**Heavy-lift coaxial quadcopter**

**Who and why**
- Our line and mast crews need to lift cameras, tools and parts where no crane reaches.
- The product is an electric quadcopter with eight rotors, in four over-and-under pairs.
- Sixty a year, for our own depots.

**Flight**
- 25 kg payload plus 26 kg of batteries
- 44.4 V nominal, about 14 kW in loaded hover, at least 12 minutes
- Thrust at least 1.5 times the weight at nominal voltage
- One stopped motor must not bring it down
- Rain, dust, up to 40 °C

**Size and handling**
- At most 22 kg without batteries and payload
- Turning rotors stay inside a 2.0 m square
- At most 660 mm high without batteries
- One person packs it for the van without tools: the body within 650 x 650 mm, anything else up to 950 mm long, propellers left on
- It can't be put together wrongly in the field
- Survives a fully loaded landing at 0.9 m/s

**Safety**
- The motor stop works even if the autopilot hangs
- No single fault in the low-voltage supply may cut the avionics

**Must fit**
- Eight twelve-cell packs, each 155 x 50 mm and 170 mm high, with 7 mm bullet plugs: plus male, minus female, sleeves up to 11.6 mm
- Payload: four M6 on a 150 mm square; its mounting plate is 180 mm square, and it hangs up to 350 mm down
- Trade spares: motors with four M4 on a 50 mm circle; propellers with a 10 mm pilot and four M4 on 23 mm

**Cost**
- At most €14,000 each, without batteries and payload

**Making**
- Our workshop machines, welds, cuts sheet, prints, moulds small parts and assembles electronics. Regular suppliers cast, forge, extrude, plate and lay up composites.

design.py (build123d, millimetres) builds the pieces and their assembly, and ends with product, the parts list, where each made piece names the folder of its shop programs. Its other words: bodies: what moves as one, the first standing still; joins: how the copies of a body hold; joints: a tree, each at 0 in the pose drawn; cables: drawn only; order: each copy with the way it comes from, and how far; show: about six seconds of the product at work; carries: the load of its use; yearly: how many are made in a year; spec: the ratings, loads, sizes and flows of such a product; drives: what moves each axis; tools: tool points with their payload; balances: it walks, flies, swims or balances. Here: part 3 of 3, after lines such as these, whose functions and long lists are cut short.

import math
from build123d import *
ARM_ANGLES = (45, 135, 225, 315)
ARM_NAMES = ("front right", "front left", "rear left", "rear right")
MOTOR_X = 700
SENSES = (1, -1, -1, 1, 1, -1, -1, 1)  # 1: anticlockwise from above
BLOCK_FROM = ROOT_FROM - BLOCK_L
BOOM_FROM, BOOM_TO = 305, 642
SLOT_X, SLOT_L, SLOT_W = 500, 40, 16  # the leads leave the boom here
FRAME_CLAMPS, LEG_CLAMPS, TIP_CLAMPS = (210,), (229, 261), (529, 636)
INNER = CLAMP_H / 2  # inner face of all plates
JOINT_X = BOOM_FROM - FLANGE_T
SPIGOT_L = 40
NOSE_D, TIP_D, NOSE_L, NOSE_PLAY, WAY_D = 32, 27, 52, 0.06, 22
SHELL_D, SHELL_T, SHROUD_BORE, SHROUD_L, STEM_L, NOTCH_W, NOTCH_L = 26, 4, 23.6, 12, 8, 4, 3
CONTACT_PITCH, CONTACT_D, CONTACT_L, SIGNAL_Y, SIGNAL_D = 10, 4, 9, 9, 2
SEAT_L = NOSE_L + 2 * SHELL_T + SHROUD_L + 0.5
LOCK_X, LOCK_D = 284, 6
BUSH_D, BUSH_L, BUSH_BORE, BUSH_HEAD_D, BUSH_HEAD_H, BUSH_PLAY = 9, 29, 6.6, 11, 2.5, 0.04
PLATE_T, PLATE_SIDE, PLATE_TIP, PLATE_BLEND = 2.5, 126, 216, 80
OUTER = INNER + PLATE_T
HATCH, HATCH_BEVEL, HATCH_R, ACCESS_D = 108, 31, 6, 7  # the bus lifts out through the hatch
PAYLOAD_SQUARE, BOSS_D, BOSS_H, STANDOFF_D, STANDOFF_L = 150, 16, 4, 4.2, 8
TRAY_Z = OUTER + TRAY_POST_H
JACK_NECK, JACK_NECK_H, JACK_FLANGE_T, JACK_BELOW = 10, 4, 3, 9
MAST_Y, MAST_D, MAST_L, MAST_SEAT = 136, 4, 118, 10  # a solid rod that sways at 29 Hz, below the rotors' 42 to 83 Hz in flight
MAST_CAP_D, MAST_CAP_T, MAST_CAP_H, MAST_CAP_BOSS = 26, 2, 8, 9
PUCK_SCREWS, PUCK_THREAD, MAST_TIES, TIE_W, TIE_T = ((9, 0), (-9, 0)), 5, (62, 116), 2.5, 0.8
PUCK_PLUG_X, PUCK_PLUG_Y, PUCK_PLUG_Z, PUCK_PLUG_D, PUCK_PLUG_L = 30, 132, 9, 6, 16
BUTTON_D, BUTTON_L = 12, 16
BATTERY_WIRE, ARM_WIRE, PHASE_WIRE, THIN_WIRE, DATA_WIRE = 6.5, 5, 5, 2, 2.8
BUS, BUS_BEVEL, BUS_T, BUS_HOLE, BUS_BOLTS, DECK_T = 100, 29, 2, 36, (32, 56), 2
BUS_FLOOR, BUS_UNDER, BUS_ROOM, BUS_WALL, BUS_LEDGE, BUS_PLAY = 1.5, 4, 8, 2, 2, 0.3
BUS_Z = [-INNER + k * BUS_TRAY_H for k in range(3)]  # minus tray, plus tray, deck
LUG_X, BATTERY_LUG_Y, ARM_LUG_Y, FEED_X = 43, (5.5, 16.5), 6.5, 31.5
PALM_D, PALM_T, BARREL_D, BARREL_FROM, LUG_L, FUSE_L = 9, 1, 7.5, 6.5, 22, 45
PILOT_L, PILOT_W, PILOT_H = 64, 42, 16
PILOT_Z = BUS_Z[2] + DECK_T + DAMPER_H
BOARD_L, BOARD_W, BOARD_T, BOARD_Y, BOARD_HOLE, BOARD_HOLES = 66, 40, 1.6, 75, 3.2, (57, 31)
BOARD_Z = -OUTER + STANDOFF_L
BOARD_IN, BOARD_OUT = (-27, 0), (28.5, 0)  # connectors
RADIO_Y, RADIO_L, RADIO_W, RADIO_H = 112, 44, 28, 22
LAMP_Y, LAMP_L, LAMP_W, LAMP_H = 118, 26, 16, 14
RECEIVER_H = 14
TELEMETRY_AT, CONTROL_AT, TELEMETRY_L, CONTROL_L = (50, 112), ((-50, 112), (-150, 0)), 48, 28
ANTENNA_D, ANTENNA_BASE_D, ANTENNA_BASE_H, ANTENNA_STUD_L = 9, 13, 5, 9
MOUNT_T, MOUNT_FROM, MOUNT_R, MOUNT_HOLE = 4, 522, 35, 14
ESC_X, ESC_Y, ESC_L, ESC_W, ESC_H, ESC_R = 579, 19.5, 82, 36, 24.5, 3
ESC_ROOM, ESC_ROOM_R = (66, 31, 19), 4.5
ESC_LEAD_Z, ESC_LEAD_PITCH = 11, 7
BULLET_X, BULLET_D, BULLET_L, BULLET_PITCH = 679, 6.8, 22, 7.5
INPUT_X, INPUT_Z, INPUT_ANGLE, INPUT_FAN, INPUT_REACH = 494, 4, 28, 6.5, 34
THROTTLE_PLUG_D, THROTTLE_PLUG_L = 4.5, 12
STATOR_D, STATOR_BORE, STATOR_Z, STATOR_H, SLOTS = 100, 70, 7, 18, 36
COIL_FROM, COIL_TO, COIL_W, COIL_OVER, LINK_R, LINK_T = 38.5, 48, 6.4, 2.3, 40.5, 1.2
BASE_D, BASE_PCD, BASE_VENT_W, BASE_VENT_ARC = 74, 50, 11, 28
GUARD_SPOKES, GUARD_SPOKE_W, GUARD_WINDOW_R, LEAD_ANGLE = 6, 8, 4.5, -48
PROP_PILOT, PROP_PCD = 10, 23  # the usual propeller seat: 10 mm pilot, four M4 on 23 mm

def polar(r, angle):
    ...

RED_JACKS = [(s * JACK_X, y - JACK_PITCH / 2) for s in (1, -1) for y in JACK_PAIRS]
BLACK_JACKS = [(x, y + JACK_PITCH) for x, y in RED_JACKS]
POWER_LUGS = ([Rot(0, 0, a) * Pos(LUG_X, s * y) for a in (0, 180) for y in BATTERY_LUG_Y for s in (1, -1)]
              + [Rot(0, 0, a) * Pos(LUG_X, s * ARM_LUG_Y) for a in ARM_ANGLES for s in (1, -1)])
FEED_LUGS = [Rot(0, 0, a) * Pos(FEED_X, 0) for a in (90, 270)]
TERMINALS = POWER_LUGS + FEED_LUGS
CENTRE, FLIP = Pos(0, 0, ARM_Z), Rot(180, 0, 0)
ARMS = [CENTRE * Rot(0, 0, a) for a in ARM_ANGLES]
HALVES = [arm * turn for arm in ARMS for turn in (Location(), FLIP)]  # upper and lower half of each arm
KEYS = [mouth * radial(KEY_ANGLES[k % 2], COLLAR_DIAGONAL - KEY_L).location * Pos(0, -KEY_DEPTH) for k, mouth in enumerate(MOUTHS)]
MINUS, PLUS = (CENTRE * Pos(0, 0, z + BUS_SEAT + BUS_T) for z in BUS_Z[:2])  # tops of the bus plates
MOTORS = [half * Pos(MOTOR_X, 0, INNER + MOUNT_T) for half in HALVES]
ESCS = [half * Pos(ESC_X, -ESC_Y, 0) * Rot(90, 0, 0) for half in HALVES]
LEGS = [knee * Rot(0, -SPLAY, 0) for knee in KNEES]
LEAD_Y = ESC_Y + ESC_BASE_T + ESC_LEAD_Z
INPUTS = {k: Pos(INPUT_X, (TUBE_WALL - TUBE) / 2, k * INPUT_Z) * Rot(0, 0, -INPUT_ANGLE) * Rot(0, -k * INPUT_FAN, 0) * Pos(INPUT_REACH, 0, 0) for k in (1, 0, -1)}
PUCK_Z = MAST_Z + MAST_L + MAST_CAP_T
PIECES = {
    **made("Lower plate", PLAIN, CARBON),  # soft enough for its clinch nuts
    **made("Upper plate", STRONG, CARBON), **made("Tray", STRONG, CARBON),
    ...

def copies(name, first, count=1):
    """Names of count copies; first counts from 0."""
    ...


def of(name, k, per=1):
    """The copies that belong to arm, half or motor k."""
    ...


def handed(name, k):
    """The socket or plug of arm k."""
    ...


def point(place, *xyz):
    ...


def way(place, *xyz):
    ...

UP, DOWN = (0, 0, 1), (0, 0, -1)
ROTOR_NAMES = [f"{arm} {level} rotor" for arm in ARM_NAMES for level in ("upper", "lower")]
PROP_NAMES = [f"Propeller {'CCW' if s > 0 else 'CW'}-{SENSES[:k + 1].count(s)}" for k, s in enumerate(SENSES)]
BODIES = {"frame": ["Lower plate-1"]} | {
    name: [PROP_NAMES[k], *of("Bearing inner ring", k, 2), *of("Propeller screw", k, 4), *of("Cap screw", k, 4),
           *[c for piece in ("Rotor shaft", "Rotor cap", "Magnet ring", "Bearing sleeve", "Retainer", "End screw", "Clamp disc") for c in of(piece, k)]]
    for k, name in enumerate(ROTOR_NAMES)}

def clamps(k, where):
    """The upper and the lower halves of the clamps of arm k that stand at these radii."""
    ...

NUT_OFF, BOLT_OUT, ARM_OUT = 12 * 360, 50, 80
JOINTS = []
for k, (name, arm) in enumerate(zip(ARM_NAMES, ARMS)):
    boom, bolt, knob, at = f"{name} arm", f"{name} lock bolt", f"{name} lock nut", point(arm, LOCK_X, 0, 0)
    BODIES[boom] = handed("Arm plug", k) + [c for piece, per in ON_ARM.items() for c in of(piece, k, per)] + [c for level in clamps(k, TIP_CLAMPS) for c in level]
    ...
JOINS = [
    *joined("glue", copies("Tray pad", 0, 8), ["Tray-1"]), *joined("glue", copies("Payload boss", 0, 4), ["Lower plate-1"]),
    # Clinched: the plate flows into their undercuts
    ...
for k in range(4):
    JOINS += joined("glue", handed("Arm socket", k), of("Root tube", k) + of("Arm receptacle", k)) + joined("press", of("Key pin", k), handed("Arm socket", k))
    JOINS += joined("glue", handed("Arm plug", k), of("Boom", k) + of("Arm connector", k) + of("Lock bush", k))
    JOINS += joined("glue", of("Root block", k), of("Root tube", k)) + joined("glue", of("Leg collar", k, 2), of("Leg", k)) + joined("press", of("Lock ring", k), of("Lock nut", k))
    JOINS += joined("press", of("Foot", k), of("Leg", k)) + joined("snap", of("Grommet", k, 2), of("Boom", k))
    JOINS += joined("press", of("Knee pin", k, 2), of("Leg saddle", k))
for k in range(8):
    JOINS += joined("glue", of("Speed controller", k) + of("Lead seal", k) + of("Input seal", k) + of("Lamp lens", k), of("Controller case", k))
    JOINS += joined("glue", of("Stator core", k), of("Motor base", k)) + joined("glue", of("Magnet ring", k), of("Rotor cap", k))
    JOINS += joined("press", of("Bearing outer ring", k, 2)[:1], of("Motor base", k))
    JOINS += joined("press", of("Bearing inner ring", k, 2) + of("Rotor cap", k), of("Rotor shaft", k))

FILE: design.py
# ---------------------------------------------------------------- cables
# Rails and their loads:
#   44.4 V, 320 A in loaded hover, 800 A peak: twelve-cell packs on the tray > 8 pairs of polarised sockets > 8 AWG > lugs on the minus and plus bus plate
#   44.4 V, 40 A in hover, 100 A peak, eight times: lugs on the bus > 10 AWG pair > arm connector > 10 AWG pair > plus and minus plug > 120 A speed controller
#   three phases, 50 A in hover, 100 A peak, eight times: speed controller > phase plug > stator winding
#   5 V, 2 A, twice: 2 A fuse on the bus > supply board > the flight controller's two supply inputs; either one carries all avionics
#   battery voltage, twice: divider on the supply board > third core of its lead > flight controller, which lands on a low battery
#   throttle, eight times: flight controller > coaxial lead > arm connector > throttle plug > speed controller
#   satellite receiver, telemetry radio, control receiver, status lamp: one lead each to the flight controller, with 5 V
#   antennas: one coaxial lead from the telemetry radio, two from the control receiver
#   stop: the arming button and the radio's motor stop go to the safety processor, which takes all eight throttle signals away
#   even if the autopilot hangs; the controllers then shut off
# Leads of several cores are drawn as one, and the signal plugs on the avionics are left out
INSULATION = {"red": "#d8232a", "black": "#1a1a1a", "white": "#e6e6e6", "yellow": "#e8c93a"}


def cable(d, colour, *stations, body="frame"):
    """Each station is a frame, a point in it and the cable's direction there."""
    return {"d": d, "finish": INSULATION[colour] + " rubber", "through": [[body, point(f, *p), way(f, *v)] for f, p, v in stations]}


OUT, IN, PORT_Z = (1, 0, 0), (-1, 0, 0), PILOT_Z + PILOT_H / 2
POLES = (("red", PLUS, 1), ("black", MINUS, -1))  # colour, top of its bus plate, side
OVER_DECK = (BUS_Z[2] + DECK_T + INNER) / 2
POWER_LANE, SIGNAL_LANE = (7.3, 3.3), (9.9, 0)  # past the lock bush


def from_lug(place, length=LUG_L):
    return place, (length, 0, BUS_ROOM / 2), OUT


def battery_leads():
    lanes = (10, 19, 40, 49)  # past the frame posts
    spread = sorted({abs(y) for _, y in RED_JACKS})
    for (colour, bus, pole), jacks in zip(POLES, (RED_JACKS, BLACK_JACKS)):
        for x, y in jacks:
            s, t, rank = math.copysign(1, x), math.copysign(1, y), spread.index(abs(y))
            z = 5 * pole - (9 if rank > 1 else 3)
            yield cable(BATTERY_WIRE, colour, (CENTRE, (x, y, TRAY_Z + PLATE_T - JACK_BELOW), DOWN),
                        (CENTRE, (s * 160, (0.7 * y + 0.3 * t * lanes[rank]), z + 2), (-s, -0.55 * t, -0.45)),
                        (CENTRE, (s * 119, t * lanes[rank], z), (-s, -0.4 * t, 0.05)),
                        (bus, (s * (LUG_X + LUG_L), t * BATTERY_LUG_Y[rank > 1], BUS_ROOM / 2), (-s, 0, 0)))


def root_leads(arm, angle):
    back, c = JOINT_X - SEAT_L - STEM_L, CONTACT_PITCH / 2
    sx, sy = (math.copysign(1, v) for v in way(arm, *OUT)[:2])
    for s in (1, -1):
        for colour, bus, pole in POLES:
            yield cable(ARM_WIRE, colour, from_lug(bus * Rot(0, 0, angle) * Pos(LUG_X, s * ARM_LUG_Y)), *[(arm, (x, s * c, pole * c), OUT) for x in (BLOCK_FROM, back)])
        yield cable(THIN_WIRE, "white", (arm, (back, s * SIGNAL_Y, 0), IN), (arm, (BLOCK_FROM, s * SIGNAL_Y, 0), IN), (arm, (85, s * 13, 6), (-1, 0, 0.4)),
                    (arm, (HATCH / 2, s * 7, OVER_DECK), (-1, -0.2 * s, 0.25)), (CENTRE, (sx * (21 - 2.5 * s * sx * sy), sy * (PILOT_W / 2 - 2), PORT_Z), (0, -sy, 0)))


def boom_leads(half, side, body):
    """side is -1 on the lower half, whose pair crosses over in the boom."""
    start, case = JOINT_X - NOSE_L + STEM_L, ESC_X - ESC_L / 2
    terminal, c = ESC_ROOM[0] / 2 - 1, CONTACT_PITCH / 2
    for colour, d, k, length in (("red", ARM_WIRE, 1, BULLET_L), ("black", ARM_WIRE, -1, BULLET_L), ("white", THIN_WIRE, 0, THROTTLE_PLUG_L)):
        plug = half * INPUTS[k]
        contact, (y, z) = (c, POWER_LANE) if k else (SIGNAL_Y, SIGNAL_LANE)
        middle = (-14.3, 0) if k == 0 else (-y, k * z) if side > 0 else (-7 - 3.5 * k, 0)
        yield cable(d, colour, (half, (start, -contact, side * k * c), OUT),
                    *[(half, (x, -y, side * k * z), OUT) for x in (LOCK_X - BUSH_D / 2, BOOM_FROM + SPIGOT_L)], (half, (400, *middle), OUT),
                    (half, (SLOT_X - 40, -6 - 5 * (k == 0), INPUT_Z * k), OUT), *[(plug, (-back, 0, 0), OUT) for back in (INPUT_REACH, length)], body=body)
        yield cable(d, colour, (plug, (0, 0, 0), OUT), *[(half, (x, -LEAD_Y, ESC_LEAD_PITCH * k), OUT) for x in (case, ESC_X - terminal)], body=body)
    links = INNER + MOUNT_T + STATOR_Z - COIL_OVER - LINK_T
    for colour, k in (("black", 1), ("yellow", 0), ("red", -1)):
        z, (x, y) = k * BULLET_PITCH, polar(LINK_R + 1, LEAD_ANGLE - 10 * k)
        yield cable(PHASE_WIRE, colour, *[(half, (ESC_X + u, -LEAD_Y, k * ESC_LEAD_PITCH), OUT) for u in (terminal, ESC_L / 2)], (half, (BULLET_X, -LEAD_Y, z), OUT), body=body)
        loop = [(half, (MOTOR_X + 20, 2 - LEAD_Y, z - 1), (1, 0.15, 0)), (half, (MOTOR_X + 39, -29, 11), (0, 0.15, 1))] if k < 0 else []  # the longest one bows out
        yield cable(PHASE_WIRE, "black", (half, (BULLET_X + BULLET_L, -LEAD_Y, z), OUT), *loop, (half, (MOTOR_X + x, y, links), (-0.55 * (k < 0), 0.1, 1)), body=body)


def avionics_leads():
    top, port = BOARD_Z + BOARD_T, PILOT_W / 2 - 2
    for angle, feed in zip((0, 180), FEED_LUGS):
        end, x = CENTRE * Rot(0, 0, angle), BOARD_IN[0]
        yield cable(THIN_WIRE, "red", from_lug(PLUS * feed, FUSE_L), (end, (-10, BOARD_Y + 11, 6), IN), (end, (x, BOARD_Y + 2, top + 9), DOWN), (end, (x, BOARD_Y + 2, top), DOWN))
        yield cable(THIN_WIRE, "black", from_lug(MINUS * feed), (end, (-6, BOARD_Y - 12, -3), (-1, 0.5, 0.9)), (end, (-19, BOARD_Y - 6, 3), (-1, 0.5, 0)),
                    (end, (x, BOARD_Y - 2, top + 8), DOWN), (end, (x, BOARD_Y - 2, top), DOWN))
        yield cable(DATA_WIRE, "black", (end, (BOARD_OUT[0], BOARD_Y, top), UP), (end, (BOARD_OUT[0], BOARD_Y, top + 10), UP),
                    (end, (16, HATCH / 2, OVER_DECK), (-0.4, -1, 0.3)), (end, (12, port, PORT_Z), (0, -1, 0)))

    def to_pilot(x, s):
        return (CENTRE, (x, s * HATCH / 2, OVER_DECK), (0, -s, 0.15)), (CENTRE, (x, s * port, PORT_Z), (0, -s, 0))

    beside_mast = (MAST_D + DATA_WIRE) / 2 - MAST_Y
    yield cable(DATA_WIRE, "black", (CENTRE, (0, MAST_CAP_D / 2 + 2 - MAST_Y, PUCK_Z), DOWN), (CENTRE, (0, beside_mast, MAST_TIES[1] + 2 * TIE_W), DOWN),
                (CENTRE, (0, beside_mast, MAST_TIES[0] - TIE_W), DOWN), (CENTRE, (15, -PUCK_PLUG_Y, 29), (0.3, 0, -1)), (CENTRE, (PUCK_PLUG_X, -PUCK_PLUG_Y, PUCK_PLUG_Z), OUT))
    yield cable(DATA_WIRE, "white", (CENTRE, (PUCK_PLUG_X + PUCK_PLUG_L, -PUCK_PLUG_Y, PUCK_PLUG_Z), OUT), (CENTRE, (68, -119, -2), (0.1, 0.8, -0.7)),
                (CENTRE, (48, -104, -8), (-1, 0.4, 0.4)), (CENTRE, (14, -88, 13), (-0.7, 1, 0.25)), *to_pilot(6, -1))
    yield cable(DATA_WIRE, "black", (CENTRE, (0, LAMP_W / 2 - LAMP_Y, RADIO_H - INNER + LAMP_H / 2), (0, 1, 0)), (CENTRE, (0, -84, 13), (0, 1, 0.15)), *to_pilot(0, -1))
    yield cable(DATA_WIRE, "black", (CENTRE, (4 - RADIO_L / 2, -RADIO_Y, RADIO_H - INNER), UP), (CENTRE, (-16, 11 - RADIO_Y, 13), (0.2, 1, 0.2)), *to_pilot(-6, -1))
    yield cable(DATA_WIRE, "black", (CENTRE, (-6, RADIO_Y, RECEIVER_H - INNER), UP), (CENTRE, (-6, RADIO_Y - 20, 12), (0, -1, 0.2)), *to_pilot(-6, 1))
    yield cable(THIN_WIRE, "black", (CENTRE, (0, MAST_Y, OUTER - BUTTON_L), DOWN), (CENTRE, (0, MAST_Y - 10, -2), (0, -1, 0)), (CENTRE, (0, 90, 12), (0, -1, 0.3)), *to_pilot(0, 1))


def antenna_leads():
    """The long ones lie on the lower plate, under the power leads and inboard of the root blocks."""
    stud, low, side = ANTENNA_STUD_L - OUTER, THIN_WIRE - INNER, RADIO_L / 2
    near, far = CONTROL_AT
    yield cable(THIN_WIRE, "black", (CENTRE, (side, 9 - RADIO_Y, -14), OUT), (CENTRE, (62, -62, low), (0.5, 1, 0)), (CENTRE, (76, 0, low), (0, 1, 0)),
                (CENTRE, (58, 68, low), (-0.5, 1, 0)), (CENTRE, (TELEMETRY_AT[0], TELEMETRY_AT[1] - 9, stud + 9), (0, 1, 0)), (CENTRE, (*TELEMETRY_AT, stud), DOWN))
    yield cable(THIN_WIRE, "black", (CENTRE, (-side, RADIO_Y, -12), IN), (CENTRE, (near[0] + 8, near[1], stud + 8), IN), (CENTRE, (*near, stud), DOWN))
    yield cable(THIN_WIRE, "black", (CENTRE, (-side, RADIO_Y - 9, -14), IN), (CENTRE, (-58, 66, low), (-0.5, -1, 0)), (CENTRE, (-78, 22, low), (-0.5, -1, 0)),
                (CENTRE, (-110, 0, low), IN), (CENTRE, (far[0] + 9, far[1], stud + 9), IN), (CENTRE, (*far, stud), DOWN))

CABLES = [*battery_leads(), *[c for arm, angle in zip(ARMS, ARM_ANGLES) for c in root_leads(arm, angle)],
          *[c for k, half in enumerate(HALVES) for c in boom_leads(half, (-1) ** k, f"{ARM_NAMES[k // 2]} arm")], *avionics_leads(), *antenna_leads()]


# ---------------------------------------------------------------- order of assembly
# Leads get their lugs and contacts on the bench, and are drawn in before the step that covers them. Every steel screw without a
# lock nut, and the lock bolt in its handle, goes in with threadlocker. Each controller is sealed with its six short leads and their
# plug halves on it, and its base is bedded in silicone sealant.
# Each bell is balanced to G6.3 (4 g mm) with epoxy putty before it goes into its motor. None of these is listed
def put(names, place=None, toward=UP, travel=0):
    return {"put": names, "from": way(place, *toward), "travel": travel} if place else {"put": names}


def group(name, *steps):
    return {"group": name, "steps": list(steps)}


def bus_steps():
    """Each pole lies open from above while its lugs are screwed down."""
    c, count = CENTRE, len(TERMINALS)
    for k, feed in enumerate(("Feed lug", "Feed fuse")):
        yield group(f"pole {k + 1}", put(of("Bus plate", k)), put(of("Terminal nut", k, count), c, DOWN, 10))
        yield from (put(of("Bus tray", k), c, UP, 50), put([f"@pole {k + 1}"], c, UP, 50), put(of("Bus spacer", k, 4), c, UP, 50),
                    put(of("Power lug", k, len(POWER_LUGS)) + copies(feed, 0, 2), c, UP, 50), put(of("Terminal screw", k, count), c, UP, 50))
    yield from (put(["Deck-1"], c, UP, 20), put(copies("Bus washer", 0, 4), c, UP, 20), put(copies("Bus bolt", 0, 4), c, UP, 50),
                put(copies("Damper", 0, 4), c, UP, 20), put(["Flight controller-1"], c, UP, 20))


def centre_steps():
    c = CENTRE
    yield from (put(["Lower plate-1"]), put(copies("Payload nut", 0, 4), c, UP, 10), put(copies("Standoff", 0, 12), c, DOWN, 15),
                put(copies("Payload boss", 0, 4), c, DOWN, 10), put(copies("Frame post", 0, 8), c, UP, 20), put(copies("Post screw", 0, 8), c, DOWN, 20),
                put(["Telemetry antenna-1", *copies("Control antenna", 0, 2)], c, DOWN, 15), put(copies("Panel nut", 2, 3), c, UP, 50),
                put(copies("Supply board", 0, 2), c, UP, 60), put(copies("Board screw", 0, 8), c, UP, 60),
                put(["Telemetry radio-1", "Control receiver-1"], c, UP, 60), put(["Status lamp-1"], c, UP, 40))
    for k, arm in enumerate(ARMS):
        yield group(f"root {k + 1}", put(handed("Arm socket", k)), put(of("Key pin", k), KEYS[k], UP, 15), put(of("Arm receptacle", k), arm, OUT, 90),
                    put(of("Root tube", k), arm, IN, 55), put(of("Root block", k), arm, IN, 50))
        upper, lower = clamps(k, FRAME_CLAMPS)
        yield from (put(lower, c, UP, 60), put(of("Frame screw", k, 2), c, DOWN, 15), put([f"@root {k + 1}"], c, UP, 60),
                    put(of("Block screw", k, 4), c, DOWN, 15), put(upper, c, UP, 40))
    yield from bus_steps()
    yield group("upper deck", put(["Upper plate-1"]), put(copies("Tray post", 0, 16), c, UP, 20), put(copies("Tray screw", 0, 16), c, DOWN, 15),
                put(["Mast foot-1", "Arming button-1"], c, UP, 30), put(copies("Panel nut", 0, 2), c, DOWN, 15))
    yield from (put(["@upper deck"], c, UP, 50), put(copies("Post screw", 8, 8), c, UP, 30), put(copies("Block screw", 16, 16), c, UP, 15), put(copies("Frame bolt", 0, 8), c, UP, 45))
    yield group("tray", put(["Tray-1"]), put(copies("Tray pad", 0, 8), c, UP, 10), put(copies("Plus socket", 0, 8) + copies("Minus socket", 0, 8), c, DOWN, 20),
                put(copies("Plus cap", 0, 8) + copies("Minus cap", 0, 8), c, UP, 20))
    yield from (put(["@tray"], c, UP, 30), put(copies("Tray screw", 16, 8), c, UP, 30))
    yield group("mast", put(["Mast-1"]), put(["Mast cap-1"], c, UP, 15), put(["Satellite receiver-1"], c, UP, 15), put(copies("Receiver screw", 0, 2), c, DOWN, 15))
    yield from (put(["@mast"], c, UP, 40), {"put": copies("Mast tie", 0, 2), "in_place": "tied"}, put(["Receiver plug-1"], c, (0, -1, 0), 30))


def leg_steps(k):
    """The collars' glue cures between the cheeks, which set their spacing."""
    arm, leg, near, far = ARMS[k], LEGS[k], (0, -1, 0), (0, 1, 0)
    cheeks, (upper, lower) = of("Leg cheek", k, 2), clamps(k, LEG_CLAMPS)
    yield group(f"shank {k + 1}", put(of("Leg", k)), *[put([collar], leg, UP, 45) for collar in reversed(of("Leg collar", k, 2))],
                put(of("Leg sleeve", k), arm, near, 30), put(of("Foot", k), leg, DOWN, 25))
    yield group(f"saddle {k + 1}", put(of("Leg saddle", k)), put(of("Knee pin", k, 2), arm, near, 45))
    yield group(f"leg {k + 1}", put(cheeks[:1]), put([f"@shank {k + 1}"], arm, near, 30), put([f"@saddle {k + 1}"], arm, near, 50), put(cheeks[1:], arm, near, 30),
                put(lower, arm, UP, 15), put(of("Saddle screw", k, 4), arm, DOWN, 20),
                put(of("Leg bolt", k, 2) + of("Collar bolt", 2 * k, 2), arm, near, 55), put(of("Leg nut", k, 2) + of("Collar bolt", 2 * k + 1, 2), arm, far, 25))
    yield from (put([f"@leg {k + 1}"], arm, DOWN, 30), put(upper, arm, UP, 30), put(of("Saddle bolt", k, 4), arm, UP, 40))


def drive_steps(k):
    m, esc, bearings = MOTORS[k], ESCS[k], list(zip(of("Bearing outer ring", k, 2), of("Bearing inner ring", k, 2)))
    yield group(f"bell {k + 1}", put(of("Rotor cap", k)), put(of("Rotor shaft", k), m, UP, 45), put(of("Cap screw", k, 4), m, DOWN, 40),
                put(of("Magnet ring", k), m, DOWN, 35))
    yield group(f"motor {k + 1}", put(of("Motor base", k)), put(of("Stator core", k) + of("Stator winding", k), m, UP, 35),
                put(list(bearings[0]), m, DOWN, 20), put(of("Circlip", k), m, DOWN, 10), put(of("Bearing sleeve", k), m, UP, 30),
                put(of("Wave spring", k), m, UP, 15), put(list(bearings[1]), m, UP, 15),
                put([f"@bell {k + 1}"], m, UP, 35), put(of("Retainer", k), m, DOWN, 10), put(of("End screw", k), m, DOWN, 20))
    yield group(f"mount {k + 1}", put(of("Motor plate", k)), put(of("Brace half", k), m, DOWN, 15), put(of("Brace screw", k, 2), m, UP, 15),
                put([f"@motor {k + 1}"], m, UP, 15), put(of("Motor screw", k, 4), m, DOWN, 40))
    yield group(f"controller {k + 1}", put(of("Controller case", k)), put(of("Lamp lens", k), esc, UP, 10),
                put(of("Speed controller", k), esc, DOWN, 30), put(of("Lead seal", k) + of("Input seal", k), esc, DOWN, 20),
                put(of("Controller base", k), esc, DOWN, 10), put(of("Case screw", k, 4), esc, DOWN, 20))


def arm_steps(k):
    """The harness comes with the arm connector: its plugs pass the open nose before the bush goes in, and are drawn out through the grommets."""
    arm, upper, lower = ARMS[k], 2 * k, 2 * k + 1
    yield from (*drive_steps(upper), *drive_steps(lower))
    yield group(f"arm {k + 1}", put(of("Boom", k)), *[put(of("Grommet", h), ESCS[h], UP, 15) for h in (upper, lower)],
                put(handed("Arm plug", k), arm, IN, 50), put(of("Arm connector", k), arm, IN, 25), put(of("Lock bush", k), arm, UP, 35),
                put(clamps(k, TIP_CLAMPS)[0], arm, UP, 30), put(clamps(k, TIP_CLAMPS)[1], arm, DOWN, 30),
                put([f"@mount {lower + 1}"], arm, DOWN, 40), put([f"@mount {upper + 1}"], arm, UP, 40),
                *[put([f"@controller {h + 1}"], ESCS[h], UP, 45) for h in (upper, lower)],
                put(of("Tip screw", k, 4), arm, DOWN, 20), put(of("Tip bolt", k, 4), arm, UP, 45),
                *[put(of("Web screw", h, 4), MOTORS[h], UP, 15) for h in (upper, lower)],
                put(of("Waist bolt", k), arm, OUT, 70), put(of("Waist nut", k), arm, IN, 12),
                *[put(of("Phase plug", h) + of("Plus plug", h) + of("Minus plug", h) + of("Throttle plug", h), ESCS[h], UP, 30) for h in (upper, lower)])
    yield group(f"lock {k + 1}", put(of("Lock bolt", k)), put(of("Lock handle", k), arm, UP, 15))
    yield group(f"knob {k + 1}", put(of("Lock nut", k)), put(of("Lock ring", k), arm, UP, 10))
    yield from (put([f"@arm {k + 1}"], arm, OUT, ARM_OUT), put([f"@lock {k + 1}"], arm, UP, 60), put([f"@knob {k + 1}"], arm, DOWN, 15))


def propeller_steps(k):
    return put([PROP_NAMES[k]], MOTORS[k], UP, 30), put(of("Clamp disc", k), MOTORS[k], UP, 20), put(of("Propeller screw", k, 4), MOTORS[k], UP, 40)


ORDER = [*centre_steps(), *[s for k in range(4) for s in leg_steps(k)], *[s for k in range(4) for s in arm_steps(k)], *[s for k in range(8) for s in propeller_steps(k)]]

PAYLOAD_KG, BATTERY_KG = 25, 26
product = {
    "name": "Coaxial heavy-lift quadcopter",
    "yearly": 60,
    "pieces": PIECES,
    "bodies": BODIES,
    "joins": JOINS,
    "joints": JOINTS,
    # 120 rpm/V is 0.08 N m an ampere. The stator's 70 A give 5.5 N m and lose 150 W, about 50 K in the propellers' wash; 100 A give 8 N m.
    # With a fifth of the thrust lost in each pair, 70 kg hovers at 3,550 rpm and 3.9 N m, or at 5.2 N m with a motor out.
    # Charged packs (50.4 V) reach 5,000 rpm, 7.7 N m and 1,360 N; at 44.4 V the rotors top out at 4,600 rpm and 1,150 N.
    "drives": [{"joint": name, "by": of("Stator core", k) + of("Magnet ring", k), "rated": 5.5, "peak": 8, "speed": 30000} for k, name in enumerate(ROTOR_NAMES)],
    "tools": [{"on": "Lower plate-1", "at": point(CENTRE, 0, 0, -OUTER - BOSS_H), "payload_kg": PAYLOAD_KG}],
    "balances": True,
    "cables": CABLES,
    "order": ORDER,
    "carries": [{"on": ["Tray-1"], "newtons": round(9.81 * BATTERY_KG)}, {"on": copies("Payload nut", 0, 4), "newtons": round(9.81 * PAYLOAD_KG)}],
    "show": [{"move": {name: 360 * (ccw if s > 0 else cw) for name, s in zip(ROTOR_NAMES, SENSES)}, "seconds": seconds, "steady": True}
             for ccw, cw, seconds in ((1, 1, 1.5), (5, 5, 2), (9, 7, 1.5), (10, 8, 1))],
    "spec": {"grams": 19000, "volts": 44.4, "watts": 14000,
             "mates": [["Payload nut-1", "M6"], ["Motor base-1", f"PCD {BASE_PCD}"], ["Rotor shaft-1", f"PCD {PROP_PCD}"]]},
}
